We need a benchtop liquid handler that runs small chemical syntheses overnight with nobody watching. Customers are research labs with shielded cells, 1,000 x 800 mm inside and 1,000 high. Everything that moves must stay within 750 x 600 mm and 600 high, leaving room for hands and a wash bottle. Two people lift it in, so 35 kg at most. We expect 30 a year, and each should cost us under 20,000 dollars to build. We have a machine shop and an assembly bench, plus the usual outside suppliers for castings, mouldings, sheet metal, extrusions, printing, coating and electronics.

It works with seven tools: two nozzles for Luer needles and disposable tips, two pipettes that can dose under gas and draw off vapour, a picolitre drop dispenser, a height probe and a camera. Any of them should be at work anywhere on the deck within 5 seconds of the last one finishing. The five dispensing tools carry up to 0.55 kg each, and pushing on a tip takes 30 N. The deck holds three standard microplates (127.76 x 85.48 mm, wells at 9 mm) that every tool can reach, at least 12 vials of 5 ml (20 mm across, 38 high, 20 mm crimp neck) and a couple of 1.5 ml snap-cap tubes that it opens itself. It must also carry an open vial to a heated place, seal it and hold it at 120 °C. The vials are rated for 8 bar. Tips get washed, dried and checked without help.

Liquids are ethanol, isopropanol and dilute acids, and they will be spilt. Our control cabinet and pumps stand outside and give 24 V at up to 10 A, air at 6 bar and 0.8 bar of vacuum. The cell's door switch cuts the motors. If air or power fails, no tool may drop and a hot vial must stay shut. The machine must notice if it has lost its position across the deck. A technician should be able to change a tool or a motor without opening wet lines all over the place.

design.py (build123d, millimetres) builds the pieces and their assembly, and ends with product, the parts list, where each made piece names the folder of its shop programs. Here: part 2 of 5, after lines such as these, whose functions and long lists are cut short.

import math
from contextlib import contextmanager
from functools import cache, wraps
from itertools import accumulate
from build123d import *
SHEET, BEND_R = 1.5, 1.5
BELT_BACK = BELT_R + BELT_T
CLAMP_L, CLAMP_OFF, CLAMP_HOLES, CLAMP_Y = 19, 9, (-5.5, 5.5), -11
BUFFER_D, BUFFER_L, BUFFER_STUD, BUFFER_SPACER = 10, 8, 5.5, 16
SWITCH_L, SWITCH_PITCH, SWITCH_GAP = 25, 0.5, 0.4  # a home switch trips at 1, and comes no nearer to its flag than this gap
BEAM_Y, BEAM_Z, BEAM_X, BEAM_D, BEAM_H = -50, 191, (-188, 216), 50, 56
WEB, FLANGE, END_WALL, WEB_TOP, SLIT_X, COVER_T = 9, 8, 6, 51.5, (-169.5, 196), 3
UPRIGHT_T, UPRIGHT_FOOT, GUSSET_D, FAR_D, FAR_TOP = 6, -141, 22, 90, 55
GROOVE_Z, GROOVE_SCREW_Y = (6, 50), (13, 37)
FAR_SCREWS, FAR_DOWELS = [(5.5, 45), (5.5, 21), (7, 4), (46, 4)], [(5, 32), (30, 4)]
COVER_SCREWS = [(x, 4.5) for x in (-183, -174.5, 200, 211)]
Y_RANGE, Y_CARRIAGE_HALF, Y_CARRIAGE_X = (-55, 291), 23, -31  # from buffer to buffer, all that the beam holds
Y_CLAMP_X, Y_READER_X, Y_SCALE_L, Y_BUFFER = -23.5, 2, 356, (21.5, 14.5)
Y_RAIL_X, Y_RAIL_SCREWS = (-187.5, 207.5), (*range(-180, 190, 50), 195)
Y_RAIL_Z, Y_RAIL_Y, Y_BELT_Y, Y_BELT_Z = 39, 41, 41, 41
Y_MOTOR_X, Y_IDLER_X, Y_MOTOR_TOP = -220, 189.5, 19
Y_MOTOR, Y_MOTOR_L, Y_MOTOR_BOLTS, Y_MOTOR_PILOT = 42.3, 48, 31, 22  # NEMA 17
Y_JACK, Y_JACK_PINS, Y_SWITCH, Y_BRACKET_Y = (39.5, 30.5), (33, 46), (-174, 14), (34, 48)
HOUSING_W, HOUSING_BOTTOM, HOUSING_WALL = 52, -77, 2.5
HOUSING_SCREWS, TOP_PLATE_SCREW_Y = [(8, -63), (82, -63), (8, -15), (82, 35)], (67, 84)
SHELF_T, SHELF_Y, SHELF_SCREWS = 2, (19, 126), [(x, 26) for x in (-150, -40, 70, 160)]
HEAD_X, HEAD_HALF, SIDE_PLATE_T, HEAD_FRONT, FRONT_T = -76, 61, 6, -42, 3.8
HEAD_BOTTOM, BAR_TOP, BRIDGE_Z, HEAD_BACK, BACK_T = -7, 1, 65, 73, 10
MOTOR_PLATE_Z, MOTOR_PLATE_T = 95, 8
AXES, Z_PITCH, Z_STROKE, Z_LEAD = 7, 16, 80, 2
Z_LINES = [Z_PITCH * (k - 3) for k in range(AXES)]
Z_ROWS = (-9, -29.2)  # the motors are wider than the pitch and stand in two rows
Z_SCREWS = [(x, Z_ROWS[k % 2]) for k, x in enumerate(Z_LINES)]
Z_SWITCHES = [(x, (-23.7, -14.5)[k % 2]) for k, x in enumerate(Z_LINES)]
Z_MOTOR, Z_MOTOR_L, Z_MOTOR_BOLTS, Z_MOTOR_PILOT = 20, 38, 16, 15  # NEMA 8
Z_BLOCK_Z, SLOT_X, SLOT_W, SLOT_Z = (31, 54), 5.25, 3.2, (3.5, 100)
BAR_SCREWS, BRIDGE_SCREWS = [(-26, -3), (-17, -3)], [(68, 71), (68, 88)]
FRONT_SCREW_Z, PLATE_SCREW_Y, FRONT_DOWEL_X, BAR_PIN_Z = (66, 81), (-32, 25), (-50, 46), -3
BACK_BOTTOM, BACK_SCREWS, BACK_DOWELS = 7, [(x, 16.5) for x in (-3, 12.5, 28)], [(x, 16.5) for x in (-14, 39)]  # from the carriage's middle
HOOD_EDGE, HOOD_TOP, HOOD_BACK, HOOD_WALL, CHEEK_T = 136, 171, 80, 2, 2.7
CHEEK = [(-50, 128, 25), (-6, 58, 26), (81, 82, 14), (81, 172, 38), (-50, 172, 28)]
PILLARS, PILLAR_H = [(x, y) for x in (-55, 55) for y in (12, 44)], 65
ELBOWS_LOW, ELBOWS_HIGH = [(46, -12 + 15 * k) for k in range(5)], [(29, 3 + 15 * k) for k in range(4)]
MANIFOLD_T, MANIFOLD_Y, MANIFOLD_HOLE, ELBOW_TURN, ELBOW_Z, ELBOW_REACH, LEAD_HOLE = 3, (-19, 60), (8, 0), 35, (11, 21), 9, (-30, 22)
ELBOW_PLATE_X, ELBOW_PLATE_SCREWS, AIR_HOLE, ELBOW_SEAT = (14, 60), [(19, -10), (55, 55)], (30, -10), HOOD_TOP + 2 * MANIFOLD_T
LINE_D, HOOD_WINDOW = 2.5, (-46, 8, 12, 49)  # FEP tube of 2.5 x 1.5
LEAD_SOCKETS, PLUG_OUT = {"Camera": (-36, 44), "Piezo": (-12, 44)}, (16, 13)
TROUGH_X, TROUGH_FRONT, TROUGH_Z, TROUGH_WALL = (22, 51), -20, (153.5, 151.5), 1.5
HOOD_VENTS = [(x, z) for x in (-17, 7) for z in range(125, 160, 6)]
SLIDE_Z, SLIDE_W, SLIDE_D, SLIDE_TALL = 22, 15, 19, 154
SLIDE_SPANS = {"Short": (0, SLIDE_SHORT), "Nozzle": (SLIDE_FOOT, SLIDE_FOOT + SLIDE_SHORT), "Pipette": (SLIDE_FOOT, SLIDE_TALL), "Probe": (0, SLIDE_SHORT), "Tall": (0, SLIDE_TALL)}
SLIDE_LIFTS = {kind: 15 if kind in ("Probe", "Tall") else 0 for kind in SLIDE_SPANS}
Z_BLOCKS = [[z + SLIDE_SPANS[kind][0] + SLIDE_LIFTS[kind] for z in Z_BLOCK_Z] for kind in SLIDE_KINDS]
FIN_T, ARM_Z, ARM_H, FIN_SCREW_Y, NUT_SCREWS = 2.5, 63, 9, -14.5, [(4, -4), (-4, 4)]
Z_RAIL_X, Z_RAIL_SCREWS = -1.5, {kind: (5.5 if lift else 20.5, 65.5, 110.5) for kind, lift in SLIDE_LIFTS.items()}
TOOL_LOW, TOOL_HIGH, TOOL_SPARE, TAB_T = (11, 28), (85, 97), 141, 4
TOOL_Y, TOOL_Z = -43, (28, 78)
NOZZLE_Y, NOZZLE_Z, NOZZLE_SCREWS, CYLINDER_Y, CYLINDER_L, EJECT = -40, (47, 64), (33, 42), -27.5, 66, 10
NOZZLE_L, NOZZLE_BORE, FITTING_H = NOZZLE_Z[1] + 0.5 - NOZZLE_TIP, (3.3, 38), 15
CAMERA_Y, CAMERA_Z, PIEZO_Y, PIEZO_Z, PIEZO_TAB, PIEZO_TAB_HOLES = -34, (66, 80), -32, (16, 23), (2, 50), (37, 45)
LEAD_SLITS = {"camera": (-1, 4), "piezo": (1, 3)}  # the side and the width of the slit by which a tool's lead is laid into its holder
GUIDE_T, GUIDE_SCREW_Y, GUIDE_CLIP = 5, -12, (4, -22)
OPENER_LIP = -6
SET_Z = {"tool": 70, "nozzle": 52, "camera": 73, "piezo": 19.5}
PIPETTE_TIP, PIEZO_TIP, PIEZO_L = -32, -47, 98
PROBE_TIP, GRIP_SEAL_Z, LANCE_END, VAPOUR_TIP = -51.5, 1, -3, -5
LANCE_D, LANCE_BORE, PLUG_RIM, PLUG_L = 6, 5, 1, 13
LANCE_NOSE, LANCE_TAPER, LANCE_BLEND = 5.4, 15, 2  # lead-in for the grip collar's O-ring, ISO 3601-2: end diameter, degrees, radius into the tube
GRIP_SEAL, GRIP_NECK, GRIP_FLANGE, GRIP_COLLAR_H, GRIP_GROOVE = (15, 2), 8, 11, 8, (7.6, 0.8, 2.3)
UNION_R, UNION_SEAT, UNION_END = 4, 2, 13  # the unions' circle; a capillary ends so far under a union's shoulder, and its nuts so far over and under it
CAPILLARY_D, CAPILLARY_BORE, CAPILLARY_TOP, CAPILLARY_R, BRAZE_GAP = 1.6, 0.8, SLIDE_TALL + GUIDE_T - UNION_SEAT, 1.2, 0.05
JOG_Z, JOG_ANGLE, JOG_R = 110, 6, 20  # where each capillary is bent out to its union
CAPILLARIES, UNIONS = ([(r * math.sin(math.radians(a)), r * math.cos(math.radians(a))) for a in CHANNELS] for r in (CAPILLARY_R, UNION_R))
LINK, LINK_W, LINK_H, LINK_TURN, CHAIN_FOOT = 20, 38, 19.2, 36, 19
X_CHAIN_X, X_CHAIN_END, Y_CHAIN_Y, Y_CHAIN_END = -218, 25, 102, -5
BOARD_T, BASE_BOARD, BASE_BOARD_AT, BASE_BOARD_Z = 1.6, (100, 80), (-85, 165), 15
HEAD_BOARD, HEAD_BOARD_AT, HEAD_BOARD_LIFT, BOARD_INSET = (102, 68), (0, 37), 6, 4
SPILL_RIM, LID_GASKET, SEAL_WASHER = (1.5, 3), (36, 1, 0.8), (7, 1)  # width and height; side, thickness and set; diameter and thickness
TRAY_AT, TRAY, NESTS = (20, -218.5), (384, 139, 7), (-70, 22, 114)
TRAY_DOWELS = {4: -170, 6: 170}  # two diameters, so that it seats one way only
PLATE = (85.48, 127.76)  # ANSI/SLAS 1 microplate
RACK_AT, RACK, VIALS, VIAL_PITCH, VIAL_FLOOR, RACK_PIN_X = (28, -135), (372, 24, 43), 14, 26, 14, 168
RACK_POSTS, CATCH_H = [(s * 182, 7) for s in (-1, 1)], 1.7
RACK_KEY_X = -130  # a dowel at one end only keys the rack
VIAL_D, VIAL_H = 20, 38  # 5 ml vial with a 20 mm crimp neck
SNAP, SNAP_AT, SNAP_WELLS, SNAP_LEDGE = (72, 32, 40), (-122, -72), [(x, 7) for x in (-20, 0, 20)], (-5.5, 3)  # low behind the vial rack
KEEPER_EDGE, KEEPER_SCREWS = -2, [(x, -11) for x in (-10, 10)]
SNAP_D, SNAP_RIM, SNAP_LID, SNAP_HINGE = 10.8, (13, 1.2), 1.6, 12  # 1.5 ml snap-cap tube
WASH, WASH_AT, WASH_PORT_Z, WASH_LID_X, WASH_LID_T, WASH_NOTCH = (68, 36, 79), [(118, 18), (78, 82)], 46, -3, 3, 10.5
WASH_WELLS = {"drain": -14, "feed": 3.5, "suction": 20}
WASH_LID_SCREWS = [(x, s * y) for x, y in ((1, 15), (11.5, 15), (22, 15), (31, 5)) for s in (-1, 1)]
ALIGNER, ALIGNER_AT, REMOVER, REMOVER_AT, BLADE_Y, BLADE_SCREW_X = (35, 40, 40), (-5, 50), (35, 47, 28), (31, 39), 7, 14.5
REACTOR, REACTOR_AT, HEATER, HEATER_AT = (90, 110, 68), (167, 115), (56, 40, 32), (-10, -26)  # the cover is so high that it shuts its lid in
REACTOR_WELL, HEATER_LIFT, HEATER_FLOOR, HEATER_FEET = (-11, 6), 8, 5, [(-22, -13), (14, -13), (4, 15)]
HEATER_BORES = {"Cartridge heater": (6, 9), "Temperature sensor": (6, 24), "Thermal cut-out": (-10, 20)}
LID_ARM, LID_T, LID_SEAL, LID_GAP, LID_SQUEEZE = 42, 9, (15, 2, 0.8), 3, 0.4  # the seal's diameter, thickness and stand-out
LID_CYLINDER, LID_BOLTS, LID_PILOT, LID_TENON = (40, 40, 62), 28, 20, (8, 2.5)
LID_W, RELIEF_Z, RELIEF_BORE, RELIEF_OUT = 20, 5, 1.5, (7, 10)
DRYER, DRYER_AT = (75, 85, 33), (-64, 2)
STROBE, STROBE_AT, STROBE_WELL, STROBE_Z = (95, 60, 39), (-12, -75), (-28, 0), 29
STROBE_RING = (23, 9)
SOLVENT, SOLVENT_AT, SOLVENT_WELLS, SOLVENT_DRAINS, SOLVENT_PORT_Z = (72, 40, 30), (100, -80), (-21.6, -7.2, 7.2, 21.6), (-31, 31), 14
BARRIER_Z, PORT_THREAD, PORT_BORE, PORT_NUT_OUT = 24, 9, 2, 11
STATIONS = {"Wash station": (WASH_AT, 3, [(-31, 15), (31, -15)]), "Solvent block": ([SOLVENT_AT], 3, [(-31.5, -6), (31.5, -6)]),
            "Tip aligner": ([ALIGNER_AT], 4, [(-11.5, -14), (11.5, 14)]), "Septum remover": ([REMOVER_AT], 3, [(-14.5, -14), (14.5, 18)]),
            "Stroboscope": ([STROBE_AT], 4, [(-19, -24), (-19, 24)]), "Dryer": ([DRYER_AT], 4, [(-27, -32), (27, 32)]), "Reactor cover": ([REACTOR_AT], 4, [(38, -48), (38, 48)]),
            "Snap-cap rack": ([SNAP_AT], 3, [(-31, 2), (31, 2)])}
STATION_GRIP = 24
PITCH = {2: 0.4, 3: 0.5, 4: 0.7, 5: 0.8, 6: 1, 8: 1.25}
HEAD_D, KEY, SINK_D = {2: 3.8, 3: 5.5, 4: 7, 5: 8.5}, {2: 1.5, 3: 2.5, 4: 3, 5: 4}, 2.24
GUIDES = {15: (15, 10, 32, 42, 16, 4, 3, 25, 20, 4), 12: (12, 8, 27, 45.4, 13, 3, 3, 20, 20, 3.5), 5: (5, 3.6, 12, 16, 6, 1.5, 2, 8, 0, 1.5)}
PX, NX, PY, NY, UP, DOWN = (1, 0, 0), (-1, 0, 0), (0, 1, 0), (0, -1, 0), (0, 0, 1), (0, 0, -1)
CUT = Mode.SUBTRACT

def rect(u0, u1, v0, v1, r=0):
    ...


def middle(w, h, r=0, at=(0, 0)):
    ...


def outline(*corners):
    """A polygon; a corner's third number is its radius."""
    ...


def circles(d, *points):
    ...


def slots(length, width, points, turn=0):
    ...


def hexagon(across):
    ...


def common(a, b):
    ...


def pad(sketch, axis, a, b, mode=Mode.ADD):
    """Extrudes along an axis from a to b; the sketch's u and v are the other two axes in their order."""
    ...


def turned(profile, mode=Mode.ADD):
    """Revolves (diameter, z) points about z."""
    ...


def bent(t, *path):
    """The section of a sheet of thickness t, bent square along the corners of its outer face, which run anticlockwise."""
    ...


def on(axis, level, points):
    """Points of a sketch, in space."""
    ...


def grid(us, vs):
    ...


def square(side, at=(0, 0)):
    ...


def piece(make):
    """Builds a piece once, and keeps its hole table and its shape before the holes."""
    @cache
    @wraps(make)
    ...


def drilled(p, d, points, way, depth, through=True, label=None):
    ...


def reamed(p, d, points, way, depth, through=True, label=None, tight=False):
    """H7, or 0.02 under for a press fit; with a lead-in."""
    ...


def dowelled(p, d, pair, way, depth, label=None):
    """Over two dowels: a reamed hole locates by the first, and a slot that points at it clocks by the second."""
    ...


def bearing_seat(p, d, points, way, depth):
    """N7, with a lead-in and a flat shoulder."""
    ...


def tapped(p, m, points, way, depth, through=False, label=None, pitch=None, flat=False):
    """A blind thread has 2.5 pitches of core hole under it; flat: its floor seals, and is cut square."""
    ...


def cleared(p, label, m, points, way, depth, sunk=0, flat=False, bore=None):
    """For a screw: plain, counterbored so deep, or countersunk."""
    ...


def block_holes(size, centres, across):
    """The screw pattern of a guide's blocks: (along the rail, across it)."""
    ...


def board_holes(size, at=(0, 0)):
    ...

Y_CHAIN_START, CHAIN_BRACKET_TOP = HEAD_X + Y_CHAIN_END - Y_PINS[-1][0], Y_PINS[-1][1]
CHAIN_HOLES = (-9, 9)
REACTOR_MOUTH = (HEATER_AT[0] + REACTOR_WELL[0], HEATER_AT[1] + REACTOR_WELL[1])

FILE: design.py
@piece
def make_beam():
    """An angle, closed at its near end: the web is the smooth front, and rails, belt and scale lie behind it."""
    (far, near), relief, edge = BEAM_X, 13, GUIDES[12][0] / 2
    corner = near - END_WALL - relief / 2
    with BuildPart() as p:
        pad(rect(far, near, 0, BEAM_D), "z", 0, BEAM_H)
        pad(rect(far - 1, corner, WEB, BEAM_D + 1), "z", FLANGE, BEAM_H, CUT)
        # Each rail lies against a shoulder that is cut with its seat.
        pad(rect(far, corner, WEB, WEB + 1), "z", FLANGE, Y_RAIL_Z - edge)
        pad(rect(far, corner - 14, Y_RAIL_Y + edge, BEAM_D), "z", FLANGE, FLANGE + 1.5)
        pad(slots(60, relief, [(corner, WEB - 2.5 + 30)], 90), "z", FLANGE, BEAM_H, CUT)
        pad(rect(*SLIT_X, -1, WEB + 1), "z", WEB_TOP, BEAM_H, CUT)
        tapped(p, 3, [(x, WEB, Y_RAIL_Z) for x in Y_RAIL_SCREWS], NY, 5.5)
        tapped(p, 3, on("z", FLANGE, [(x, Y_RAIL_Y) for x in Y_RAIL_SCREWS] + SHELF_SCREWS), DOWN, FLANGE, through=True)
        tapped(p, 3, on("z", BEAM_H, COVER_SCREWS), DOWN, 6)
        for z in GROOVE_Z:
            tapped(p, 3, [(near, y, z) for y in GROOVE_SCREW_Y], NX, END_WALL, through=z > FLANGE)
            reamed(p, 3, [(near, BEAM_D / 2, z)], NX, END_WALL, through=z > FLANGE, tight=True)
        cleared(p, "jack", 3, on("x", near, [Y_JACK]), NX, END_WALL, flat=True)
        reamed(p, 4, [(near, y, Y_JACK[1]) for y in Y_JACK_PINS], NX, END_WALL, label="jack pins", tight=True)
        tapped(p, 4, on("x", near, [Y_BUFFER]), NX, END_WALL, through=True)
        tapped(p, 4, on("x", far, FAR_SCREWS), PX, 7.1)
        reamed(p, 3, on("x", far, FAR_DOWELS), PX, 6.5, through=False, tight=True)
        tapped(p, 5, on("z", 0, [Y_SWITCH]), UP, FLANGE, through=True, label="switch", pitch=SWITCH_PITCH)
    return p


@piece
def make_beam_cover():
    with BuildPart() as p:
        pad(rect(*BEAM_X, 0, BEAM_D), "z", 0, COVER_T)
        cleared(p, "beam", 3, on("z", COVER_T, COVER_SCREWS), DOWN, COVER_T, flat=True)
    return p


@piece
def make_y_motor_bracket():
    """From the motor's axis at its flange"""
    wall = BEAM_X[0] - UPRIGHT_T - Y_MOTOR_X
    with BuildPart() as p:
        pad(rect(-21, wall, -21, 21), "z", 0, 6)
        pad(circles(Y_MOTOR_PILOT), "z", 0, 6, CUT)
        cleared(p, "motor", 3, on("z", 6, square(Y_MOTOR_BOLTS)), DOWN, 6, flat=True)
        tapped(p, 3, [(wall, y - Y_BELT_Y, 3) for y in Y_BRACKET_Y], NX, 7.5)
    return p


@piece
def make_y_tensioner():
    """From the idler's axis. It slides on two pins, so that the carriage passes under it, and a set screw locks it"""
    face, back, pins_ = 16, 11, [y - Y_BELT_Y for y in Y_JACK_PINS]
    with BuildPart() as p:
        pad(rect(-7, face, -11.5, back, 1.5), "z", -3.5, 3.5)
        tapped(p, 5, [(0, 0, 3.5)], DOWN, 7, through=True)
        tapped(p, 3, [(face, Y_JACK[0] - Y_BELT_Y, 0)], NX, 10.5)
        reamed(p, 4.03, [(face, y, 0) for y in pins_], NX, face + 7)
        tapped(p, 3, [(face - 4.5, back, 0)], NY, back - pins_[1] - 1.5, through=True, label="lock")
    return p


@piece
def make_motor_housing():
    """x = 0 bears on the far upright."""
    def plan(inset):
        return outline((0, inset), (inset - HOUSING_W, inset, 9 - inset), (inset - HOUSING_W, FAR_D - inset, 9 - inset), (0, FAR_D - inset))
    with BuildPart() as p:
        pad(plan(0), "z", HOUSING_BOTTOM, FAR_TOP)
        pad(plan(HOUSING_WALL), "z", HOUSING_BOTTOM + HOUSING_WALL, FAR_TOP, CUT)
        for y, z in HOUSING_SCREWS:
            pad(middle(12, 9, 2, (y + (-1 if y < FAR_D / 2 else 1), z)), "x", -10, 0)
        pad(rect(-14, 3, 62, 70, 2), "z", HOUSING_BOTTOM, HOUSING_BOTTOM + HOUSING_WALL, CUT)
        drilled(p, 4, on("x", 0, HOUSING_SCREWS), NX, 7, through=False, label="inserts")
    return p


@piece
def make_top_plate():
    """Lid of the motor housing, and seat of the chain's moving end; x = 0 is the upright's inner face."""
    x = X_CHAIN_X - BEAM_X[0]
    with BuildPart() as p:
        pad(outline((0, -0.5, 2), (-UPRIGHT_T - HOUSING_W - 1, -0.5, 10), (-UPRIGHT_T - HOUSING_W - 1, FAR_D + 1, 10), (0, FAR_D + 1, 2)), "z", 0, UPRIGHT_T)
        pad(rect(-70, -UPRIGHT_T, -10, X_CHAIN_END + 8, 3.5), "z", 3, UPRIGHT_T, CUT)
        pad(middle(28, 22, 6, (x, 74)), "z", 0, UPRIGHT_T, CUT)
        cleared(p, "upright", 3, [(-UPRIGHT_T / 2, y, UPRIGHT_T) for y in TOP_PLATE_SCREW_Y], DOWN, UPRIGHT_T)
        tapped(p, 3, [(x + a, X_CHAIN_END + CHAIN_FOOT, UPRIGHT_T) for a in CHAIN_HOLES], DOWN, UPRIGHT_T, through=True)
    return p


@piece
def make_chain_shelf():
    (far, near), (front, rear) = BEAM_X, SHELF_Y
    with BuildPart() as p:
        pad(bent(SHELF_T, (front, -SHELF_T), (rear, -SHELF_T), (rear, 14)), "x", far + 1, 165)
        pad(outline((165, front), (near - 0.5, front), (near - 0.5, 86, 4), (172, rear - 6, 4), (165, rear - 6)), "z", -SHELF_T, 0)
        cleared(p, "beam", 3, on("z", -SHELF_T, SHELF_SCREWS), UP, SHELF_T)
        drilled(p, 4.2, [(Y_CHAIN_START - CHAIN_FOOT, Y_CHAIN_Y + a, -SHELF_T) for a in CHAIN_HOLES], UP, SHELF_T, label="nuts")
    return p


# ---------------------------------------------------------------- head
@piece
def make_y_carriage():
    """On one long block of each rail. Its toe is the flag that passes over the home switch, and a lug meets the buffers"""
    face, foot, back, top = WEB + GUIDES[12][4], FLANGE + GUIDES[12][4], HEAD_BACK - BACK_T, WEB_TOP + 1
    half, belt, toe, tab, tab_end = Y_CARRIAGE_HALF, Y_BELT_Y + BELT_BACK, Y_SWITCH[1] - 2.5, 55.5, BACK_DOWELS[-1][0] + 6
    lug = HEAD_X + Y_CARRIAGE_X + Y_RANGE[0] - BEAM_X[0] - BUFFER_L
    with BuildPart() as p:
        pad(outline((-half, face), (half, face), (half, tab, 8.5), (tab_end, tab), (tab_end, back), (-half, back)), "z", foot, foot + 5)
        pad(rect(-half, half, face, face + 5), "z", foot, top)
        pad(rect(-half, half, toe, face), "z", foot, foot + 3.5)
        pad(rect(-half, tab_end, tab, back), "z", BACK_BOTTOM, foot)
        pad(middle(2 * lug, BUFFER_D - 1, at=(0, Y_BUFFER[0] + 0.5)), "z", FLANGE + 2, foot)
        pad(rect(-half, Y_CLAMP_X + CLAMP_L / 2, belt, belt + 5), "z", foot, foot + 7)
        pad(middle(CLAMP_L, 5, at=(Y_CLAMP_X, belt + 2.5)), "z", foot + 7, Y_BELT_Z + 5.5)
        cleared(p, "flange block", 3, on("z", foot + 5, block_holes(12, (0,), Y_RAIL_Y)), DOWN, 5, flat=True)
        cleared(p, "web block", 3, on("y", face + 5, block_holes(12, (0,), Y_RAIL_Z)), NY, 5)
        cleared(p, "clamp", 3, [(Y_CLAMP_X + x, belt + 5, Y_BELT_Z - CLAMP_OFF) for x in CLAMP_HOLES], NY, 5)
        tapped(p, 4, on("y", back, BACK_SCREWS), NY, back - tab, through=True)
        reamed(p, 4, on("y", back, BACK_DOWELS), NY, back - tab, tight=True)
        tapped(p, 2, [(Y_READER_X + x, face + 2.5, top) for x in (-3, 3)], DOWN, 4.5)
    return p


CHAIN_BRACKET_X = Y_CHAIN_END - CHAIN_FOOT
CHAIN_BRACKET_SCREWS = [(CHAIN_BRACKET_X, z) for z in (73, 86)]


@piece
def make_head_back():
    half, front = HEAD_HALF - SIDE_PLATE_T, HEAD_BACK - BACK_T
    with BuildPart() as p:
        pad(outline((-50, BACK_BOTTOM), (42, BACK_BOTTOM), (half, BRIDGE_Z), (half, MOTOR_PLATE_Z), (-half, MOTOR_PLATE_Z), (-half, BRIDGE_Z)), "y", front, HEAD_BACK)
        pad(middle(44, 26, 7, (0, 45)), "y", front, HEAD_BACK, CUT)
        cleared(p, "carriage", 4, [(x + Y_CARRIAGE_X, HEAD_BACK, z) for x, z in BACK_SCREWS], NY, BACK_T, sunk=4.2)
        dowelled(p, 4, [(x + Y_CARRIAGE_X, HEAD_BACK, z) for x, z in BACK_DOWELS], NY, BACK_T, label="dowels")
        cleared(p, "bracket", 4, on("y", front, CHAIN_BRACKET_SCREWS), PY, BACK_T)
        for s in (-1, 1):
            tapped(p, 3, on("x", s * half, BRIDGE_SCREWS), (-s, 0, 0), 7.5)
        tapped(p, 4, [(x, HEAD_BACK - BACK_T / 2, MOTOR_PLATE_Z) for x in (-35, 35)], DOWN, 9.5)
    return p


@piece
def make_head_side(side):
    """Hangs before the beam and reaches back over it; x = 0 is its inner face."""
    front, outer = HEAD_FRONT + FRONT_T, side * SIDE_PLATE_T
    with BuildPart() as p:
        pad(outline((front, HEAD_BOTTOM), (-1, HEAD_BOTTOM), (-1, BRIDGE_Z, 4.5), (HEAD_BACK, BRIDGE_Z), (HEAD_BACK, MOTOR_PLATE_Z), (front, MOTOR_PLATE_Z)), "x", 0, outer)
        if side < 0:  # room for the driver at the first slide's blocks
            pad(rect(front - 1, 0, Z_BLOCK_Z[0] - 5, Z_BLOCK_Z[1] + 5), "x", 0, -2, CUT)
        cleared(p, "bar", 3, on("x", outer, BAR_SCREWS), (-side, 0, 0), SIDE_PLATE_T, flat=True)
        cleared(p, "back", 3, on("x", outer, BRIDGE_SCREWS), (-side, 0, 0), SIDE_PLATE_T, flat=True)
        tapped(p, 2, [(outer / 2, front, z) for z in FRONT_SCREW_Z], PY, 5.5)
        tapped(p, 3, [(outer / 2, y, MOTOR_PLATE_Z) for y in PLATE_SCREW_Y], DOWN, 6)
    return p


@piece
def make_bearing_bar():
    """Carries the tail bearings of the lead screws; its rib is the slides' lower stop."""
    half, front = HEAD_HALF - SIDE_PLATE_T, HEAD_FRONT + FRONT_T
    with BuildPart() as p:
        pad(rect(-half, half, front, -1), "z", HEAD_BOTTOM, BAR_TOP)
        pad(middle(2 * half, 6, at=(0, sum(Z_ROWS) / 2)), "z", BAR_TOP, SLIDE_Z + ARM_Z - Z_STROKE)
        bearing_seat(p, 7, on("z", BAR_TOP, Z_SCREWS), DOWN, 3)
        cleared(p, "tails", 3, on("z", BAR_TOP, Z_SCREWS), DOWN, BAR_TOP - HEAD_BOTTOM, sunk=3.3, bore=5.5)  # the step clears the inner ring
        for s in (-1, 1):
            tapped(p, 3, on("x", s * half, BAR_SCREWS), (-s, 0, 0), 5.5)
        tapped(p, 2, [(x + SLOT_X, front, BAR_PIN_Z) for x in Z_LINES], PY, 5)
        reamed(p, 3, [(x, front, BAR_PIN_Z) for x in FRONT_DOWEL_X], PY, 5, through=False, tight=True)
    return p


@piece
def make_head_front():
    """Seven slots for the nut arms; the lands between them carry the slides' blocks. Dowels set both ends of the lead screws to these."""
    back = HEAD_FRONT + FRONT_T
    with BuildPart() as p:
        pad(rect(-HEAD_HALF, HEAD_HALF, HEAD_BOTTOM, HOOD_EDGE - 0.3), "y", HEAD_FRONT, back)
        pad(slots(SLOT_Z[1] - SLOT_Z[0], SLOT_W, [(x + SLOT_X, sum(SLOT_Z) / 2) for x in Z_LINES], 90), "y", HEAD_FRONT, back, CUT)
        pad(rect(-44, 44, MOTOR_PLATE_Z + MOTOR_PLATE_T - 0.5, HOOD_EDGE + 5, 3.5), "y", back - 1.6, back, CUT)
        cleared(p, "bar", 2, [(x + SLOT_X, HEAD_FRONT, BAR_PIN_Z) for x in Z_LINES], PY, FRONT_T, sunk=2.1)
        cleared(p, "sides", 2, on("y", HEAD_FRONT, grid((SIDE_PLATE_T / 2 - HEAD_HALF, HEAD_HALF - SIDE_PLATE_T / 2), FRONT_SCREW_Z)), PY, FRONT_T, sunk=2.1)
        dowelled(p, 3, [(x, HEAD_FRONT, BAR_PIN_Z) for x in FRONT_DOWEL_X], PY, FRONT_T, label="dowels")
        dowelled(p, 3, [(x, back, MOTOR_PLATE_Z + MOTOR_PLATE_T / 2) for x in FRONT_DOWEL_X], NY, FRONT_T)
        for k, x in enumerate(Z_LINES):
            cleared(p, f"blocks {k}", 2, [(u, back, z) for z, u in block_holes(5, Z_BLOCKS[k], x - 1 + Z_RAIL_X)], NY, FRONT_T, flat=True)
    return p


@piece
def make_motor_plate():
    top, bolt = MOTOR_PLATE_T, Z_MOTOR_BOLTS / 2
    with BuildPart() as p:
        pad(rect(-HEAD_HALF, HEAD_HALF, HEAD_FRONT + FRONT_T, HEAD_BACK), "z", 0, top)
        pad(middle(76, 44, 7, (0, 34)), "z", 0, top, CUT)
        reamed(p, Z_MOTOR_PILOT, on("z", top, Z_SCREWS), DOWN, top)
        tapped(p, 2, [(x + a, y + bolt, top) for x, y in Z_SCREWS for a in (-bolt, bolt)], DOWN, top, through=True)
        tapped(p, 5, on("z", top, Z_SWITCHES), DOWN, top, through=True, label="switches", pitch=SWITCH_PITCH)
        reamed(p, 3, [(x, HEAD_FRONT + FRONT_T, top / 2) for x in FRONT_DOWEL_X], PY, 5, through=False, label="dowels", tight=True)
        cleared(p, "sides", 3, on("z", top, grid((SIDE_PLATE_T / 2 - HEAD_HALF, HEAD_HALF - SIDE_PLATE_T / 2), PLATE_SCREW_Y)), DOWN, top)
        cleared(p, "back", 4, [(x, HEAD_BACK - BACK_T / 2, top) for x in (-35, 35)], DOWN, top, sunk=4.2)
        tapped(p, 3, on("z", top, PILLARS + board_holes(HEAD_BOARD, HEAD_BOARD_AT)), DOWN, top, through=True)
    return p


@piece
def make_chain_bracket():
    """x = 0 is its middle"""
    top, near, far = CHAIN_BRACKET_TOP, Y_CHAIN_Y - LINK_W / 2, Y_CHAIN_Y + LINK_W / 2
    with BuildPart() as p:
        pad(outline((HEAD_BACK, 66), (HEAD_BACK + 14, 66), (far, top - 12), (far, top), (near, top), (near, MOTOR_PLATE_Z - 2, 4.5), (HEAD_BACK, MOTOR_PLATE_Z - 2)), "x", -7, 7)
        tapped(p, 4, [(0, HEAD_BACK, z) for _, z in CHAIN_BRACKET_SCREWS], PY, 7.5)
        tapped(p, 3, [(0, Y_CHAIN_Y + a, top) for a in CHAIN_HOLES], DOWN, 7.5)
    return p


@piece
def make_hood():
    """No tube passes through it. The lines lie in an open trough under their elbows, which is walled off from the board and drains out at the back."""
    def trough(inset):
        front, back = TROUGH_FRONT + inset, HOOD_BACK + 1
        return outline((front, TROUGH_Z[0] + inset), (back, TROUGH_Z[1] + inset), (back, HOOD_TOP + 1), (front, HOOD_TOP + 1))

    def section(inset):
        front, back, top = HEAD_FRONT + inset, HOOD_BACK - inset, HOOD_TOP - inset
        return outline((front, 87 - inset), (back, 87 - inset), (back, top, 36 - inset), (front, top, 26 - inset))
    inner = HEAD_HALF + 0.3
    with BuildPart() as p:
        pad(section(0), "x", -inner, inner)
        pad(section(HOOD_WALL), "x", -inner, inner, CUT)
        pad(rect(HEAD_FRONT - 1, 0, 80, HOOD_EDGE), "x", -inner, inner, CUT)
        pad(rect(CHAIN_BRACKET_X - 7.5, CHAIN_BRACKET_X + 7.5, 80, 94), "y", HEAD_BACK, HOOD_BACK + 1, CUT)
        pad(rect(-60, -38, 80, 138, 5), "y", HEAD_BACK, HOOD_BACK + 1, CUT)
        pad(slots(20, 3, HOOD_VENTS), "y", HOOD_BACK - 16, HOOD_BACK + 1, CUT)
        pad(common(trough(0), section(HOOD_WALL / 2)), "x", *TROUGH_X)
        pad(trough(TROUGH_WALL), "x", TROUGH_X[0] + TROUGH_WALL, TROUGH_X[1] - TROUGH_WALL, CUT)
        for s in (-1, 1):
            pad(outline(*CHEEK), "x", s * inner, s * (inner + CHEEK_T))
            pad(rect(HEAD_FRONT + FRONT_T + 0.3, -14, MOTOR_PLATE_Z + MOTOR_PLATE_T + 3.5, HOOD_EDGE + 6), "x", s * (HEAD_HALF - 1.5), s * inner)
        chamfer([e for f in p.faces().filter_by(Plane.YZ) if abs(f.center().X) > inner + CHEEK_T - 0.1 for e in f.edges()], 1)
        pad(circles(9, *PILLARS), "z", MOTOR_PLATE_Z + MOTOR_PLATE_T + PILLAR_H, HOOD_TOP - 1)
        pad(circles(3.6, *PILLARS, ELBOW_PLATE_SCREWS[0]), "z", HOOD_EDGE, HOOD_TOP, CUT)
        pad(rect(*HOOD_WINDOW, 4), "z", HOOD_EDGE, HOOD_TOP, CUT)
    return p

@piece
def make_manifold_plate():
    """Holds the hood down, and covers the window at which its three leads are unplugged. The slot over the trough is open at the back."""
    (front, back), half = MANIFOLD_Y, ELBOW_PLATE_X[1]
    with BuildPart() as p:
        pad(outline((-half, 0, 4), (-40, front, 30), (half, front, 4), (half, back, 4), (-half, back, 4)), "z", 0, MANIFOLD_T)
        pad(rect(TROUGH_X[0] + TROUGH_WALL, TROUGH_X[1] - TROUGH_WALL, front + 4.5, back + 10, 2), "z", 0, MANIFOLD_T, CUT)
        drilled(p, 3, on("z", MANIFOLD_T, [MANIFOLD_HOLE]), DOWN, MANIFOLD_T)
        drilled(p, 12, on("z", MANIFOLD_T, [LEAD_HOLE]), DOWN, MANIFOLD_T, label="bush")
        cleared(p, "pillars", 3, on("z", MANIFOLD_T, PILLARS), DOWN, MANIFOLD_T, flat=True)
        tapped(p, 3, on("z", MANIFOLD_T, ELBOW_PLATE_SCREWS), DOWN, MANIFOLD_T, through=True)
        tapped(p, 8, on("z", MANIFOLD_T, LEAD_SOCKETS.values()), DOWN, MANIFOLD_T, through=True, pitch=1)
    return p


@piece
def make_elbow_plate():
    """It is plumbed in the hand, and laid on the trough. Two screws free it with all its lines, so that no wetted joint is opened to take the hood off."""
    with BuildPart() as p:
        pad(rect(*ELBOW_PLATE_X, *MANIFOLD_Y, 4), "z", 0, MANIFOLD_T)
        cleared(p, "plate", 3, on("z", MANIFOLD_T, ELBOW_PLATE_SCREWS), DOWN, MANIFOLD_T)
        drilled(p, 6, on("z", MANIFOLD_T, [AIR_HOLE]), DOWN, MANIFOLD_T, label="bush")
        tapped(p, 5, on("z", MANIFOLD_T, ELBOWS_LOW + ELBOWS_HIGH), DOWN, MANIFOLD_T, through=True)
    return p


# ---------------------------------------------------------------- slides and tools
@piece
def make_slide(kind):
    """An angle that covers its rail; the nut arm's fin is keyed into its side."""
    (low, high), arm, half, seat = SLIDE_SPANS[kind], ARM_Z - SLIDE_LIFTS[kind], SLIDE_W / 2, -GUIDES[5][4]
    with BuildPart() as p:
        pad(outline((-half, -SLIDE_D), (half, -SLIDE_D), (half, -0.5), (half - FIN_T, -0.5), (half - FIN_T, seat), (-half, seat)), "z", low, high)
        pad(rect(-SLIDE_D - 1, 0, arm, arm + ARM_H + 0.04), "x", half - FIN_T, half, CUT)
        tapped(p, 2, [(Z_RAIL_X, seat, low + z) for z in Z_RAIL_SCREWS[kind]], NY, 5)
        holes = NOZZLE_SCREWS if kind == "Nozzle" else [z for z in (*TOOL_LOW, *TOOL_HIGH, TOOL_SPARE) if low < z < high]
        tapped(p, 3, [(0, -SLIDE_D, z) for z in holes], PY, 7.5)
        tapped(p, 3, [(half - FIN_T, FIN_SCREW_Y, arm + ARM_H / 2)], NX, SLIDE_W - FIN_T, through=True)
        if high == SLIDE_TALL:
            tapped(p, 3, [(0, GUIDE_SCREW_Y, high)], DOWN, 7.5)
    return p


@piece
def make_nut_arm():
    """Takes a nut in either row of lead screws. The nut has 0.2 of play each way, and is tightened where its screw has centred it"""
    half, wall = SLIDE_W / 2, SLIDE_W / 2 - FIN_T
    with BuildPart() as p:
        pad(outline((half, 0.5 - SLIDE_D), (half, 39), (-5.5, 39), (-5.5, 7), (wall, 7, 2.2), (wall, 0.5 - SLIDE_D)), "z", 0, ARM_H)
        for row, y in enumerate(Z_ROWS):
            drilled(p, 7.5, [(1, y - HEAD_FRONT, ARM_H)], DOWN, ARM_H)
            cleared(p, f"nut {row}", 2, [(1 + a, y - HEAD_FRONT + b, 0) for a, b in NUT_SCREWS], UP, ARM_H)
        cleared(p, "slide", 3, [(half, FIN_SCREW_Y, ARM_H / 2)], NX, FIN_T, flat=True)
    return p


def holder(p, axis_y, body, screws, bore, set_z, tab=None):
    """A round-nosed body, with a tab for two screws into the slide and a set screw for its tool."""
    half = SLIDE_W / 2
    pad(rect(-half, half, axis_y, -SLIDE_D), "z", *body)
    pad(circles(SLIDE_W, (0, axis_y)), "z", *body)
    pad(rect(-half, half, -SLIDE_D - TAB_T, -SLIDE_D), "z", *(tab or (min(body[0], screws[0] - 5), max(body[1], screws[1] + 5))))
    cleared(p, "slide", 3, [(0, -SLIDE_D - TAB_T, z) for z in screws], PY, TAB_T, flat=True)
    reamed(p, bore, [(0, axis_y, body[1])], DOWN, body[1] - body[0])
    tapped(p, 3, [(0, axis_y - half, set_z)], PY, half - bore / 2 + 0.5, through=True, label="tool")


def lead_slit(tool, axis_y, body):
    """Opens a holder's bore to the side, so that the tool goes in and out with its lead and plug on it."""
    side, wide = LEAD_SLITS[tool]
    pad(rect(0, side * SLIDE_W, axis_y - wide / 2, axis_y + wide / 2), "z", *body, CUT)


@piece
def make_tool_holder():
    with BuildPart() as p:
        holder(p, TOOL_Y, TOOL_Z, TOOL_HIGH, 8, SET_Z["tool"])
    return p


@piece
def make_nozzle_holder():
    with BuildPart() as p:
        holder(p, NOZZLE_Y, NOZZLE_Z, NOZZLE_SCREWS, 6, SET_Z["nozzle"])
        tapped(p, 8, [(0, CYLINDER_Y, NOZZLE_Z[1])], DOWN, 9, pitch=1)
        drilled(p, 5.5, [(0, CYLINDER_Y, NOZZLE_Z[1])], DOWN, NOZZLE_Z[1] - NOZZLE_Z[0])
    return p


@piece
def make_camera_holder():
    with BuildPart() as p:
        holder(p, CAMERA_Y, CAMERA_Z, TOOL_HIGH, 8, SET_Z["camera"])
        lead_slit("camera", CAMERA_Y, CAMERA_Z)
    return p


@piece
def make_piezo_holder():
    with BuildPart() as p:
        holder(p, PIEZO_Y, PIEZO_Z, TOOL_LOW, 4, SET_Z["piezo"], PIEZO_TAB)
        drilled(p, 2.5, [(0, -SLIDE_D - TAB_T, z) for z in PIEZO_TAB_HOLES], PY, TAB_T)
        lead_slit("piezo", PIEZO_Y, PIEZO_Z)
    return p


@piece
def make_cap_opener():
    """Its lip hooks under the tab of a snap-cap tube's lid, and the slide lifts it with up to 35 N against the rack's keeper"""
    face = -SLIDE_D - SHEET
    with BuildPart() as p:
        pad(bent(SHEET, (face - 7, OPENER_LIP), (-SLIDE_D, OPENER_LIP), (-SLIDE_D, TOOL_LOW[1] + 5)), "x", -6, 6)
        pad(circles(SNAP_RIM[0], (0, face - 12.5)), "z", OPENER_LIP, OPENER_LIP + SHEET, CUT)
        cleared(p, "slide", 3, [(0, face, z) for z in TOOL_LOW], PY, SHEET)
    return p


@piece
def make_tube_guide():
    """Takes the pull of the tube loops off the tool: it carries a pipette's three unions, or leads the piezo tip's tube, whose lead is clipped in from the side."""
    x, y = GUIDE_CLIP
    with BuildPart() as p:
        pad(rect(-SLIDE_W / 2, SLIDE_W / 2, TOOL_Y - 6.5, -1, 2), "z", 0, GUIDE_T)
        pad(circles(3.4, GUIDE_CLIP), "z", 0, GUIDE_T, CUT)
        pad(rect(x, SLIDE_W, y - 1.15, y + 1.15), "z", 0, GUIDE_T, CUT)
        cleared(p, "slide", 3, [(0, GUIDE_SCREW_Y, GUIDE_T)], DOWN, GUIDE_T, flat=True)
        tapped(p, 5, [(u, TOOL_Y + v, GUIDE_T) for u, v in UNIONS], DOWN, GUIDE_T, through=True, label="unions")
        drilled(p, LINE_D + 0.2, [(0, PIEZO_Y, GUIDE_T)], DOWN, GUIDE_T)
    return p


CORE_PROFILE = [(LANCE_D + BRAZE_GAP, 0), (7.38, 0), (7.98, 0.3), (7.98, 30), (11, 30), (11, 35.5), (10, 36), (LANCE_D + BRAZE_GAP, 36)]
LANCE_L = TOOL_Z[1] - LANCE_END
LANCE_LEAD_IN = (LANCE_D - LANCE_NOSE) / 2 / math.tan(math.radians(LANCE_TAPER))
LANCE_PROFILE = [(LANCE_BORE, 0), (LANCE_NOSE, 0), (LANCE_D, LANCE_LEAD_IN), (LANCE_D, LANCE_L), (LANCE_BORE, LANCE_L)]
PLUG_PROFILE = [(0, -PLUG_RIM), (LANCE_NOSE - 0.4, -PLUG_RIM), (LANCE_NOSE, 0.2 - PLUG_RIM), (LANCE_NOSE, 0),
                (LANCE_BORE - BRAZE_GAP, 0), (LANCE_BORE - BRAZE_GAP, PLUG_L - 0.1), (LANCE_BORE - 0.25, PLUG_L), (0, PLUG_L)]
GRIP_BORE, GRIP_FOOT = LANCE_D + 0.1, -GRIP_SEAL[1] - 1.2
GRIP_PROFILE = [(GRIP_BORE, GRIP_FOOT), (GRIP_FLANGE - 1, GRIP_FOOT), (GRIP_FLANGE, GRIP_FOOT + 0.5), (GRIP_FLANGE, -GRIP_SEAL[1]), (GRIP_NECK, -GRIP_SEAL[1]), (GRIP_NECK, 0),
                (GRIP_SEAL[0], 0), (GRIP_SEAL[0], GRIP_COLLAR_H - 0.5), (GRIP_SEAL[0] - 1, GRIP_COLLAR_H), (GRIP_BORE, GRIP_COLLAR_H)]
CAPILLARY_TIPS = {"Capillary": PIPETTE_TIP, "Vapour capillary": VAPOUR_TIP}
# The cone is a male Luer, ISO 80369-7: 6 % taper, 4.0 at its end. Above it an O-ring seals disposable tips, whose 5.3 bore squeezes it 15 %.
NOZZLE_PROFILE = [(1.5, 0), (3.97, 0), (4.42, 7.5), (5.2, 7.9), (5.2, 10), (3.6, 10), (3.6, 11.5), (5.2, 11.5), (5.2, 13), (5.95, 13.4), (5.95, NOZZLE_L - 0.3), (5.35, NOZZLE_L), (1.5, NOZZLE_L)]
COLLAR_PROFILE = [(8, 0), (15, 0), (16, 0.5), (16, 19.5), (15, 20), (8, 20)]


@piece
def make_pipette_core():
    with BuildPart() as p:
        turned(CORE_PROFILE)
    return p


@piece
def make_pipette_lance():
    """It ends in the vial's neck. Two capillaries go on down with solvent and gas; the third ends over the liquid, and draws vapour and vacuum."""
    with BuildPart() as p:
        turned(LANCE_PROFILE)
        fillet(p.edges().filter_by(GeomType.CIRCLE).group_by(Axis.Z)[1], LANCE_BLEND)
    return p


@piece
def make_lance_plug():
    """Vacuum-brazed into the lance with the capillaries, so that no crevice is wetted; it backs the tube under the grip collar's screw.

    Its rim is no wider than the lance's nose, so that rim and seam pass freely through the collar's O-ring
    """
    with BuildPart() as p:
        turned(PLUG_PROFILE)
        drilled(p, CAPILLARY_D + BRAZE_GAP, on("z", -PLUG_RIM, CAPILLARIES), UP, PLUG_RIM + PLUG_L)
    return p


@piece
def make_grip_collar():
    """The seal in its groove closes an open vial, and 0.8 bar of vacuum in the head space lifts that with 10 N.

    The flange under the seal goes into the vial's mouth and carries this load; an O-ring in the bore seals on the lance
    """
    with BuildPart() as p:
        turned(GRIP_PROFILE)
        turned(rod(GRIP_GROOVE), CUT)
        tapped(p, 3, [(0, -GRIP_SEAL[0] / 2, GRIP_COLLAR_H - 3)], PY, 5, through=True, label="lance")
    return p


def capillary_runs(tip):
    """The straights under, in and over a capillary's jog."""
    a = math.radians(JOG_ANGLE)
    slant = (UNION_R - CAPILLARY_R - 2 * JOG_R * (1 - math.cos(a))) / math.sin(a)
    return JOG_Z - tip, slant, CAPILLARY_TOP - JOG_Z - 2 * JOG_R * math.sin(a) - slant * math.cos(a)


@piece
def make_capillary(tip):
    """1/16 inch tube, jogged toward +y."""
    under, slant, over = capillary_runs(tip)
    with BuildPart() as p:
        with BuildLine(Plane.YZ) as path:
            run = Line((0, 0), (0, under))
            for turn, length in ((-JOG_ANGLE, slant), (JOG_ANGLE, over)):
                bend = JernArc(run @ 1, run % 1, JOG_R, turn)
                run = Line(bend @ 1, bend @ 1 + bend % 1 * length)
        with BuildSketch():
            Circle(CAPILLARY_D / 2)
            Circle(CAPILLARY_BORE / 2, mode=CUT)
        sweep(path=path.line)
    return p


@piece
def make_nozzle():
    """The feed tube's fitting is screwed into its top, and seals on that face."""
    d, deep = NOZZLE_BORE
    with BuildPart() as p:
        turned(NOZZLE_PROFILE)
        drilled(p, d, [(0, 0, NOZZLE_L)], DOWN, deep, through=False)
        tapped(p, 4, [(0, 0, NOZZLE_L)], DOWN, 6, label="fitting")
    return p


@piece
def make_ejector():
    """A sleeve round the nozzle that strips off tips and needles; z = 0 is its top."""
    with BuildPart() as p:
        pad(slots(CYLINDER_Y - NOZZLE_Y + 8.5, 9, [(0, (CYLINDER_Y - NOZZLE_Y - 0.5) / 2)], 90), "z", -5, 0)
        pad(circles(9), "z", -22, 0)
        drilled(p, 6.2, [(0, 0, 0)], DOWN, 22)
        cleared(p, "rod", 3, [(0, CYLINDER_Y - NOZZLE_Y, -5)], UP, 5, flat=True)
    return p


@piece
def make_probe_collar():
    with BuildPart() as p:
        turned(COLLAR_PROFILE)
        tapped(p, 3, [(0, -8, 10)], PY, 4.5, through=True, label="probe")
    return p


# ---------------------------------------------------------------- deck stations
TRAY_PINS = [(n + x, y) for n in NESTS for s in (-1, 1)
             for x, y in (*[(s * (PLATE[0] / 2 + 1.7), 4 * s + v) for v in (-50, 50)], (s * 32, -PLATE[1] / 2 - 1.7), (s * 32, PLATE[1] / 2 + 1.7))]
VIAL_X = [VIAL_PITCH * (k - (VIALS - 1) / 2) for k in range(VIALS)]
CATCH_X = [VIAL_PITCH * (k - VIALS / 2) for k in range(VIALS + 1)]


@piece
def make_tray():
    """Pins mark three nests for ANSI/SLAS microplates."""
    with BuildPart() as p:
        pad(middle(*TRAY[:2], 3), "z", 0, TRAY[2])
        reamed(p, 3, on("z", TRAY[2], TRAY_PINS), DOWN, TRAY[2], label="pins", tight=True)
        for d, x in TRAY_DOWELS.items():
            drilled(p, d + 0.2, [(x, 0, 0)], UP, 4.5, through=False)
    return p


@piece
def make_vial_rack():
    """A rubber ring on each land stands 0.3 over the vials' shoulders. Two hold a vial with about 5 N: more than a needle drags, less than the gripper lifts."""
    long, wide, high = RACK
    with BuildPart() as p:
        pad(middle(long, wide), "z", 0, high)
        pad(middle(long, wide + 3), "z", 0, 5)
        pad(rect(long / 2 - 2, long / 2 + 1, -wide, wide), "z", 0, SPILL_RIM[1] + 0.5, CUT)  # over the deck's rim
        for x in VIAL_X:
            pad(middle(15, wide + 2, at=(x, 0)), "z", high - 3, high, CUT)
        pad(circles(VIAL_D + 0.5, *[(x, 0) for x in VIAL_X]), "z", VIAL_FLOOR, high, CUT)
        pad(slots(20, 8.5, [(x, 26) for x in VIAL_X], 90), "y", -wide, wide, CUT)
        drilled(p, 6.3, [(x, 0, 0) for x in (-RACK_PIN_X, RACK_PIN_X)], UP, 11, through=False)
        drilled(p, 4.5, [(RACK_KEY_X, 0, 0)], UP, 5, through=False)
        tapped(p, 2, [(x, 0, high) for x in CATCH_X], DOWN, 5, label="catches")
        reamed(p, 4, on("z", high, RACK_POSTS), DOWN, 10.5, through=False, label="posts", tight=True)
        for s in (-1, 1):
            tapped(p, 4, [(s * long / 2, 0, 7)], (-s, 0, 0), long / 2 - RACK_PIN_X - 2, through=True, label="plungers")
    return p


RACK_PIN_PROFILE = [(0, -7), (3.2, -7), (4, -6.6), (4, -1.5), (3, -1.5), (3, 0), (6, 0), (6, 5.9), (4.8, 6.5), (4.8, 7.5), (6, 8.1), (6, 9), (4.8, 10), (0, 10)]


@piece
def make_rack_pin():
    """The rack's spring plungers snap into its groove"""
    with BuildPart() as p:
        turned(RACK_PIN_PROFILE)
    return p


def screw_down(p, name, top, grip=STATION_GRIP):
    _, m, spots = STATIONS[name]
    cleared(p, "deck", m, on("z", top, spots), DOWN, top, sunk=top - grip)


def port(p, xs, wide, z, to):
    """M6 flat-bottom ports in a block's rear face, drilled on as far as y = to. Ferrule and tube end both seat on the floor."""
    tapped(p, 6, [(x, wide / 2, z) for x in xs], NY, PORT_THREAD, label="ports", flat=True)
    drilled(p, PORT_BORE, [(x, wide / 2, z) for x in xs], NY, wide / 2 - to, through=False)


def wash_plan():
    """Two corners are cut away for the screws into the deck."""
    a, b = WASH[0] / 2, WASH[1] / 2
    return outline((-a, -b, 2), (a - WASH_NOTCH, -b), (a, WASH_NOTCH - b), (a, b, 2), (WASH_NOTCH - a, b), (-a, b - WASH_NOTCH))


def wash_bay():
    return slots(27, 12, [(WASH_WELLS["feed"] - 7.5, 0)])


@piece
def make_wash_station():
    """Wash liquid rises in the small well, and spills over into the drained one; a tip is sucked dry in the chamber under the lid."""
    long, wide, high = WASH
    (drain, feed, suction), floor, seat = WASH_WELLS.values(), high - 8, high - WASH_LID_T
    with BuildPart() as p:
        pad(middle(long, wide, 2), "z", 0, STATION_GRIP)
        pad(wash_plan(), "z", STATION_GRIP, high)
        pad(rect(WASH_LID_X, long, -wide, wide), "z", seat, high, CUT)
        pad(outline((-29, -13, 11), (WASH_LID_X, -13, 4.5), (WASH_LID_X, 13, 4.5), (-29, 13, 11)), "z", floor, high, CUT)
        pad(wash_bay(), "z", floor, high, CUT)
        pad(middle(14, 18, 4.5, (suction, 0)), "z", floor, high, CUT)
        for x0, x1 in ((-24, 2), (6, 21)):
            pad(rect(x0, x1, 32, 44, 2.2), "y", -wide / 2, 4 - wide / 2, CUT)
        pad(circles(17, (drain, 0)), "z", WASH_PORT_Z + 6, high, CUT)
        drilled(p, 4, [(drain, 0, WASH_PORT_Z + 6)], DOWN, 8, through=False)
        drilled(p, 6, [(x, 0, floor) for x in (feed, suction)], DOWN, floor + 2 - WASH_PORT_Z, through=False)
        port(p, WASH_WELLS.values(), wide, WASH_PORT_Z, 0)
        tapped(p, 2, on("z", seat, WASH_LID_SCREWS), DOWN, 5.7)
        screw_down(p, "Wash station", STATION_GRIP)
    return p


@piece
def make_wash_lid():
    long, wide, _ = WASH
    with BuildPart() as p:
        pad(common(wash_plan(), rect(WASH_LID_X + 0.1, long, -wide, wide)), "z", 0, WASH_LID_T)
        pad(wash_bay(), "z", 0, WASH_LID_T, CUT)
        drilled(p, 5, [(WASH_WELLS["suction"], 0, WASH_LID_T)], DOWN, WASH_LID_T)
        cleared(p, "station", 2, on("z", WASH_LID_T, WASH_LID_SCREWS), DOWN, WASH_LID_T, flat=True)
    return p


@piece
def make_solvent_block():
    """Four wells are filled from below; each pair spills over a weir into a drained basin."""
    long, wide, high = SOLVENT
    well_y, basin_y, basin_floor = -7, 5.5, SOLVENT_PORT_Z + 6
    with BuildPart() as p:
        pad(middle(long, wide, 2), "z", 0, high)
        for x in SOLVENT_WELLS:
            pad(middle(10, 10, 3.2, (x, well_y)), "z", SOLVENT_PORT_Z - 3.5, high, CUT)
            pad(rect(x - 5, x + 5, well_y - 5, basin_y + 5, 3.2), "z", high - 3, high, CUT)
        for x in SOLVENT_DRAINS:
            pad(rect(math.copysign(1.5, x), x + math.copysign(2.8, x), basin_y - 5, basin_y + 5, 3.2), "z", basin_floor, high, CUT)
        drilled(p, 6, [(x, wide / 2 - 4.7, high) for x in SOLVENT_WELLS], DOWN, 8, through=False)
        drilled(p, 3, [(x, basin_y - 1, basin_floor) for x in SOLVENT_DRAINS], DOWN, 7.5, through=False)
        port(p, SOLVENT_WELLS, wide, SOLVENT_PORT_Z, well_y + 3)
        port(p, SOLVENT_DRAINS, wide, SOLVENT_PORT_Z, basin_y - 1)
        screw_down(p, "Solvent block", high)
    return p


@piece
def make_snap_rack():
    """For the tubes that the cap opener opens. They hang by their rims, and a step under their tabs lets its lip in"""
    (long, wide, high), (edge, ledge) = SNAP, SNAP_LEDGE
    with BuildPart() as p:
        pad(middle(long, wide, 2), "z", 0, high + ledge)
        pad(rect(-long, long, edge, wide), "z", high, high + ledge, CUT)
        pad(rect(-long, long, SNAP_WELLS[0][1] + 3, wide), "z", high - 5, high, CUT)
        drilled(p, SNAP_D + 0.2, on("z", high, SNAP_WELLS), DOWN, high)
        tapped(p, 3, on("z", high + ledge, KEEPER_SCREWS), DOWN, 6.5)
        screw_down(p, "Snap-cap rack", high)
    return p


@piece
def make_hinge_keeper():
    """Each tube is turned by hand until its hinge lies under this edge, which holds it down while its lid is lifted"""
    with BuildPart() as p:
        pad(rect(SNAP_WELLS[0][0] - 6, SNAP_WELLS[-1][0] + 6, -SNAP[1] / 2, KEEPER_EDGE, 2), "z", 0, SHEET)
        cleared(p, "rack", 3, on("z", SHEET, KEEPER_SCREWS), DOWN, SHEET)
    return p


@piece
def make_tip_aligner():
    """Holds a crossed light barrier, in which each tip's offset is found, over a blind well that catches drips."""
    with BuildPart() as p:
        pad(middle(*ALIGNER[:2], 1.5), "z", 0, ALIGNER[2])
        pad(rect(-4, 4, -30, 30), "z", ALIGNER[2] - 6, ALIGNER[2], CUT)
        pad(circles(22), "z", BARRIER_Z, ALIGNER[2], CUT)
        drilled(p, 14, [(0, 0, BARRIER_Z)], DOWN, BARRIER_Z - 7, through=False)
        screw_down(p, "Tip aligner", ALIGNER[2])
    return p


@piece
def make_septum_remover():
    """The 19.5 septum of a 20 mm cap goes down before the blade, and under it."""
    with BuildPart() as p:
        pad(middle(*REMOVER[:2], 1.5), "z", 0, REMOVER[2])
        pad(middle(23, 42, 5.5), "z", 13, REMOVER[2], CUT)
        tapped(p, 3, [(s * BLADE_SCREW_X, BLADE_Y, REMOVER[2]) for s in (-1, 1)], DOWN, 6.5)
        screw_down(p, "Septum remover", REMOVER[2], REMOVER[2])
    return p


@piece
def make_stripper_blade():
    """A needle goes into its slot and is drawn up, which leaves the septum behind."""
    with BuildPart() as p:
        pad(middle(REMOVER[0], 12, 2), "z", 0, 1.5)
        pad(outline((-4, -6), (4, -6), (0.8, -2), (0.8, 2, 0.7), (-0.8, 2, 0.7), (-0.8, -2)), "z", 0, 1.5, CUT)
        cleared(p, "block", 3, [(s * BLADE_SCREW_X, 0, 1.5) for s in (-1, 1)], DOWN, 1.5)
    return p


@piece
def make_dryer():
    with BuildPart() as p:
        pad(middle(*DRYER[:2], 2), "z", 0, DRYER[2])
        pad(middle(DRYER[0] - 6, DRYER[1] - 6, 5.5), "z", DRYER[2] - 5, DRYER[2], CUT)
        screw_down(p, "Dryer", DRYER[2] - 5)
    return p


@piece
def make_stroboscope():
    """A drop falls through the well, between a flashing LED and a camera"""
    long, wide, high = STROBE
    with BuildPart() as p:
        pad(middle(long, wide, 2), "z", 0, high)
        pad(rect(-long, -14, -wide, wide), "z", high - 2, high, CUT)
        pad(circles(17, STROBE_WELL), "z", 6, high, CUT)
        pad(circles(STROBE_RING[0] + 0.4, STROBE_WELL), "z", high - 2 - SHEET, high, CUT)
        reamed(p, 10, [(long / 2, 0, STROBE_Z)], NX, long / 2 + 21)
        drilled(p, 5.1, [(-long / 2, 0, STROBE_Z)], PX, 12)
        tapped(p, 3, [(30, 0, high)], DOWN, high - STROBE_Z - 4.5, through=True, label="camera")
        screw_down(p, "Stroboscope", high - 2)
    return p


@piece
def make_strobe_ring():
    """Lies in the mouth of the stroboscope's well, and shades it."""
    outside, bore = STROBE_RING
    with BuildPart() as p:
        pad(circles(outside), "z", 0, SHEET)
        drilled(p, bore, [(0, 0, SHEET)], DOWN, SHEET)
    return p


@piece
def make_heater_block():
    """From the middle of its underside"""
    long, wide, high = HEATER
    heater, sensor, cut_out = on("x", long / 2, HEATER_BORES.values())
    with BuildPart() as p:
        pad(middle(long, wide, 2), "z", 0, high)
        pad(circles(VIAL_D + 0.3, REACTOR_WELL), "z", HEATER_FLOOR, high, CUT)
        reamed(p, 6, [heater], NX, 25, through=False)
        drilled(p, 3.1, [sensor], NX, 22, through=False)
        tapped(p, 4, [cut_out], NX, 7)
        tapped(p, 3, on("z", 0, HEATER_FEET), UP, 6)
    return p


@piece
def make_reactor_lid():
    """Swings over the vial and is drawn down on it with 200 N; 8 bar under its seal lift with 140 at most.

    A passage leads from the seal's middle to the relief valve, which opens at the vial's 8 bar. The heater boils off 0.06 g of ethanol a second,
    and the valve's 1 mm seat passes 0.9. From its rod's axis, open
    """
    (seal, thick, proud), (tenon, deep), half = LID_SEAL, LID_TENON, LID_W / 2
    with BuildPart() as p:
        pad(rect(0, LID_ARM + half, -half, half, 4), "z", 0, LID_T)
        pad(slots(LID_ARM, LID_W, [(LID_ARM / 2 - half, 0)]), "z", 0, LID_T)
        pad(slots(26, tenon + 0.05, [(-2, 0)]), "z", 0, deep, CUT)
        pad(circles(seal - 0.2, (LID_ARM, 0)), "z", 0, thick - proud, CUT)
        cleared(p, "rod", 5, [(0, 0, LID_T)], DOWN, LID_T - deep, flat=True)
        drilled(p, RELIEF_BORE, [(LID_ARM, 0, thick - proud)], UP, RELIEF_Z + 0.5 - thick + proud, through=False)
        tapped(p, 5, [(LID_ARM, half, RELIEF_Z)], NY, 5.2, label="relief")
        drilled(p, RELIEF_BORE, [(LID_ARM, half, RELIEF_Z)], NY, half + 0.5, through=False)
    return p


@piece
def make_reactor_cover():
    """Air goes in, and spills and heavy vapour go out, by the notches in its rim."""
    long, wide, high = REACTOR
    a, b, r, boss = long / 2 - 3, wide / 2 - 3, 10.5, 18
    with BuildPart() as p:
        pad(middle(long, wide, 3), "z", 0, high)
        pad(outline((-a, -b, r), (a - boss, -b, r), (a, boss - b, r), (a, b - boss, r), (a - boss, b, r), (-a, b, r)), "z", 0, high - 3, CUT)
        pad(circles(24, REACTOR_MOUTH), "z", 0, high, CUT)
        pad(middle(44, wide + 2, at=(-6, 0)), "z", 0, 4, CUT)
        screw_down(p, "Reactor cover", high)
    return p


@piece
def make_board(size):
    with BuildPart() as p:
        pad(middle(*size), "z", 0, BOARD_T)
        pad(circles(3.2, *board_holes(size)), "z", 0, BOARD_T, CUT)
    return p


# ---------------------------------------------------------------- bought parts, to their catalogue sizes
def thread(male, d, a, b, pitch=None):
    return {"male": male, "d": d, "pitch": pitch or PITCH[d], "from": list(a), "to": list(b)}


def stud(m, long=4):
    return [thread(True, m, (0, 0, 0), (0, 0, -long))]


@piece
def make_round(*profile):
    with BuildPart() as p:
        turned(profile)
    return p


def rod(*steps, bore=0):
    """The profile of a stepped rod: (diameter, from, to) for each step."""
    return ((bore, steps[0][1]), *[q for d, a, b in steps for q in ((d, a), (d, b))], (bore, steps[-1][2]))


@piece
def make_screw(kind, m, length):
    tip, head = 0.12 * m, HEAD_D[m]
    shank = [(0, -length), (m - 2 * tip, -length), (m, tip - length)]
    with BuildPart() as p:
        if kind == "Cap":
            turned([*shank, (m, 0), (head, 0), (head, 0.9 * m), (head - 0.18 * m, m), (0, m)])
            pad(hexagon(KEY[m]), "z", 0.45 * m, m, CUT)
        elif kind in ("Button", "Rail"):
            wide, high = (1.9 * m, 0.55 * m) if kind == "Button" else (3.4, 0.7)
            turned([*shank, (m, 0), (wide, 0), (wide, 0.3 * high), (0.6 * wide, high), (0, high)])
            pad(hexagon(0.66 * m), "z", 0.4 * high, high, CUT)
        elif kind == "Flat":
            turned([*shank, (m, (m - SINK_D * m) / 2), (SINK_D * m, 0), (0, 0)])
            pad(hexagon(KEY[m] * 0.8), "z", -0.44 * m, 0, CUT)
        else:
            turned([*shank, (m, 0), (0, 0)])
            pad(hexagon(m / 2), "z", -0.39 * m, 0, CUT)
    return p


def rail_section(size, play=0):
    w, h = GUIDES[size][0] / 2 + play, GUIDES[size][1] + play
    half = [(w, 0), (w, 0.55 * h), (w - 0.12 * h, 0.68 * h), (w, 0.81 * h), (w, h)]
    return outline(*half, *[(-u, v) for u, v in reversed(half)])


@piece
def make_rail(size, start, end, first, spacing):
    """Along x, on its seat at z = 0."""
    high, m = GUIDES[size][1], GUIDES[size][6]
    with BuildPart() as p:
        pad(rail_section(size), "x", start, end)
        spots = [(first + spacing * k, 0, high) for k in range(int((end - first - 3) / spacing) + 1)]
        cleared(p, "seat", m, spots, DOWN, high, sunk=0.8 if size == 5 else 4.5, bore=3.6 if size == 5 else 6)
    return p


@piece
def make_block(size):
    _, _, wide, long, top, gap, m, _, _, deep = GUIDES[size]
    with BuildPart() as p:
        pad(middle(0.66 * long, wide), "z", gap, top)
        pad(middle(long, wide - 0.6), "z", gap, top - 0.3)
        pad(rail_section(size, 0.05), "x", -long, long, CUT)
        tapped(p, m, on("z", top, block_holes(size, (0,), 0)), DOWN, deep)
    return p


@piece
def make_stepper(side, long, bolts, pilot, m, shaft, through=False):
    """Flange at z = 0, body below. It is tapped from the front, or drilled through for long screws from the back."""
    with BuildPart() as p:
        pad(middle(side, side, 0.07 * side), "z", -0.18 * long, 0)
        pad(middle(side, side, (0.1 if through else 0.2) * side), "z", -0.8 * long, -0.18 * long)
        pad(middle(side, side, 0.07 * side), "z", -long, -0.8 * long)
        pad(circles(pilot - 0.05), "z", 0, 1.5)
        pad(circles(shaft + 0.2), "z", -long, 1.5, CUT)
        pad(circles(0.55 * side), "z", -0.8 * long, -0.2 * long, CUT)
        if through:
            for x, y in square(bolts):
                cleared(p, "plate" if y < 0 else "spare", m, [(x, y, -long)], UP, long)
        else:
            tapped(p, m, on("z", 0, square(bolts)), DOWN, {3: 4.5, 4: 5}[m])
    return p


@piece
def make_lead_nut():
    """z = 0 is the underside of its flange."""
    with BuildPart() as p:
        turned(rod((7, -ARM_H, 0), (9, 0, 7.5), bore=5.06))
        pad(common(circles(14.5), middle(13, 16)), "z", 0, 3)
        pad(circles(5.06), "z", 0, 3, CUT)
        tapped(p, 2, on("z", 0, NUT_SCREWS), UP, 3, through=True)
    return p
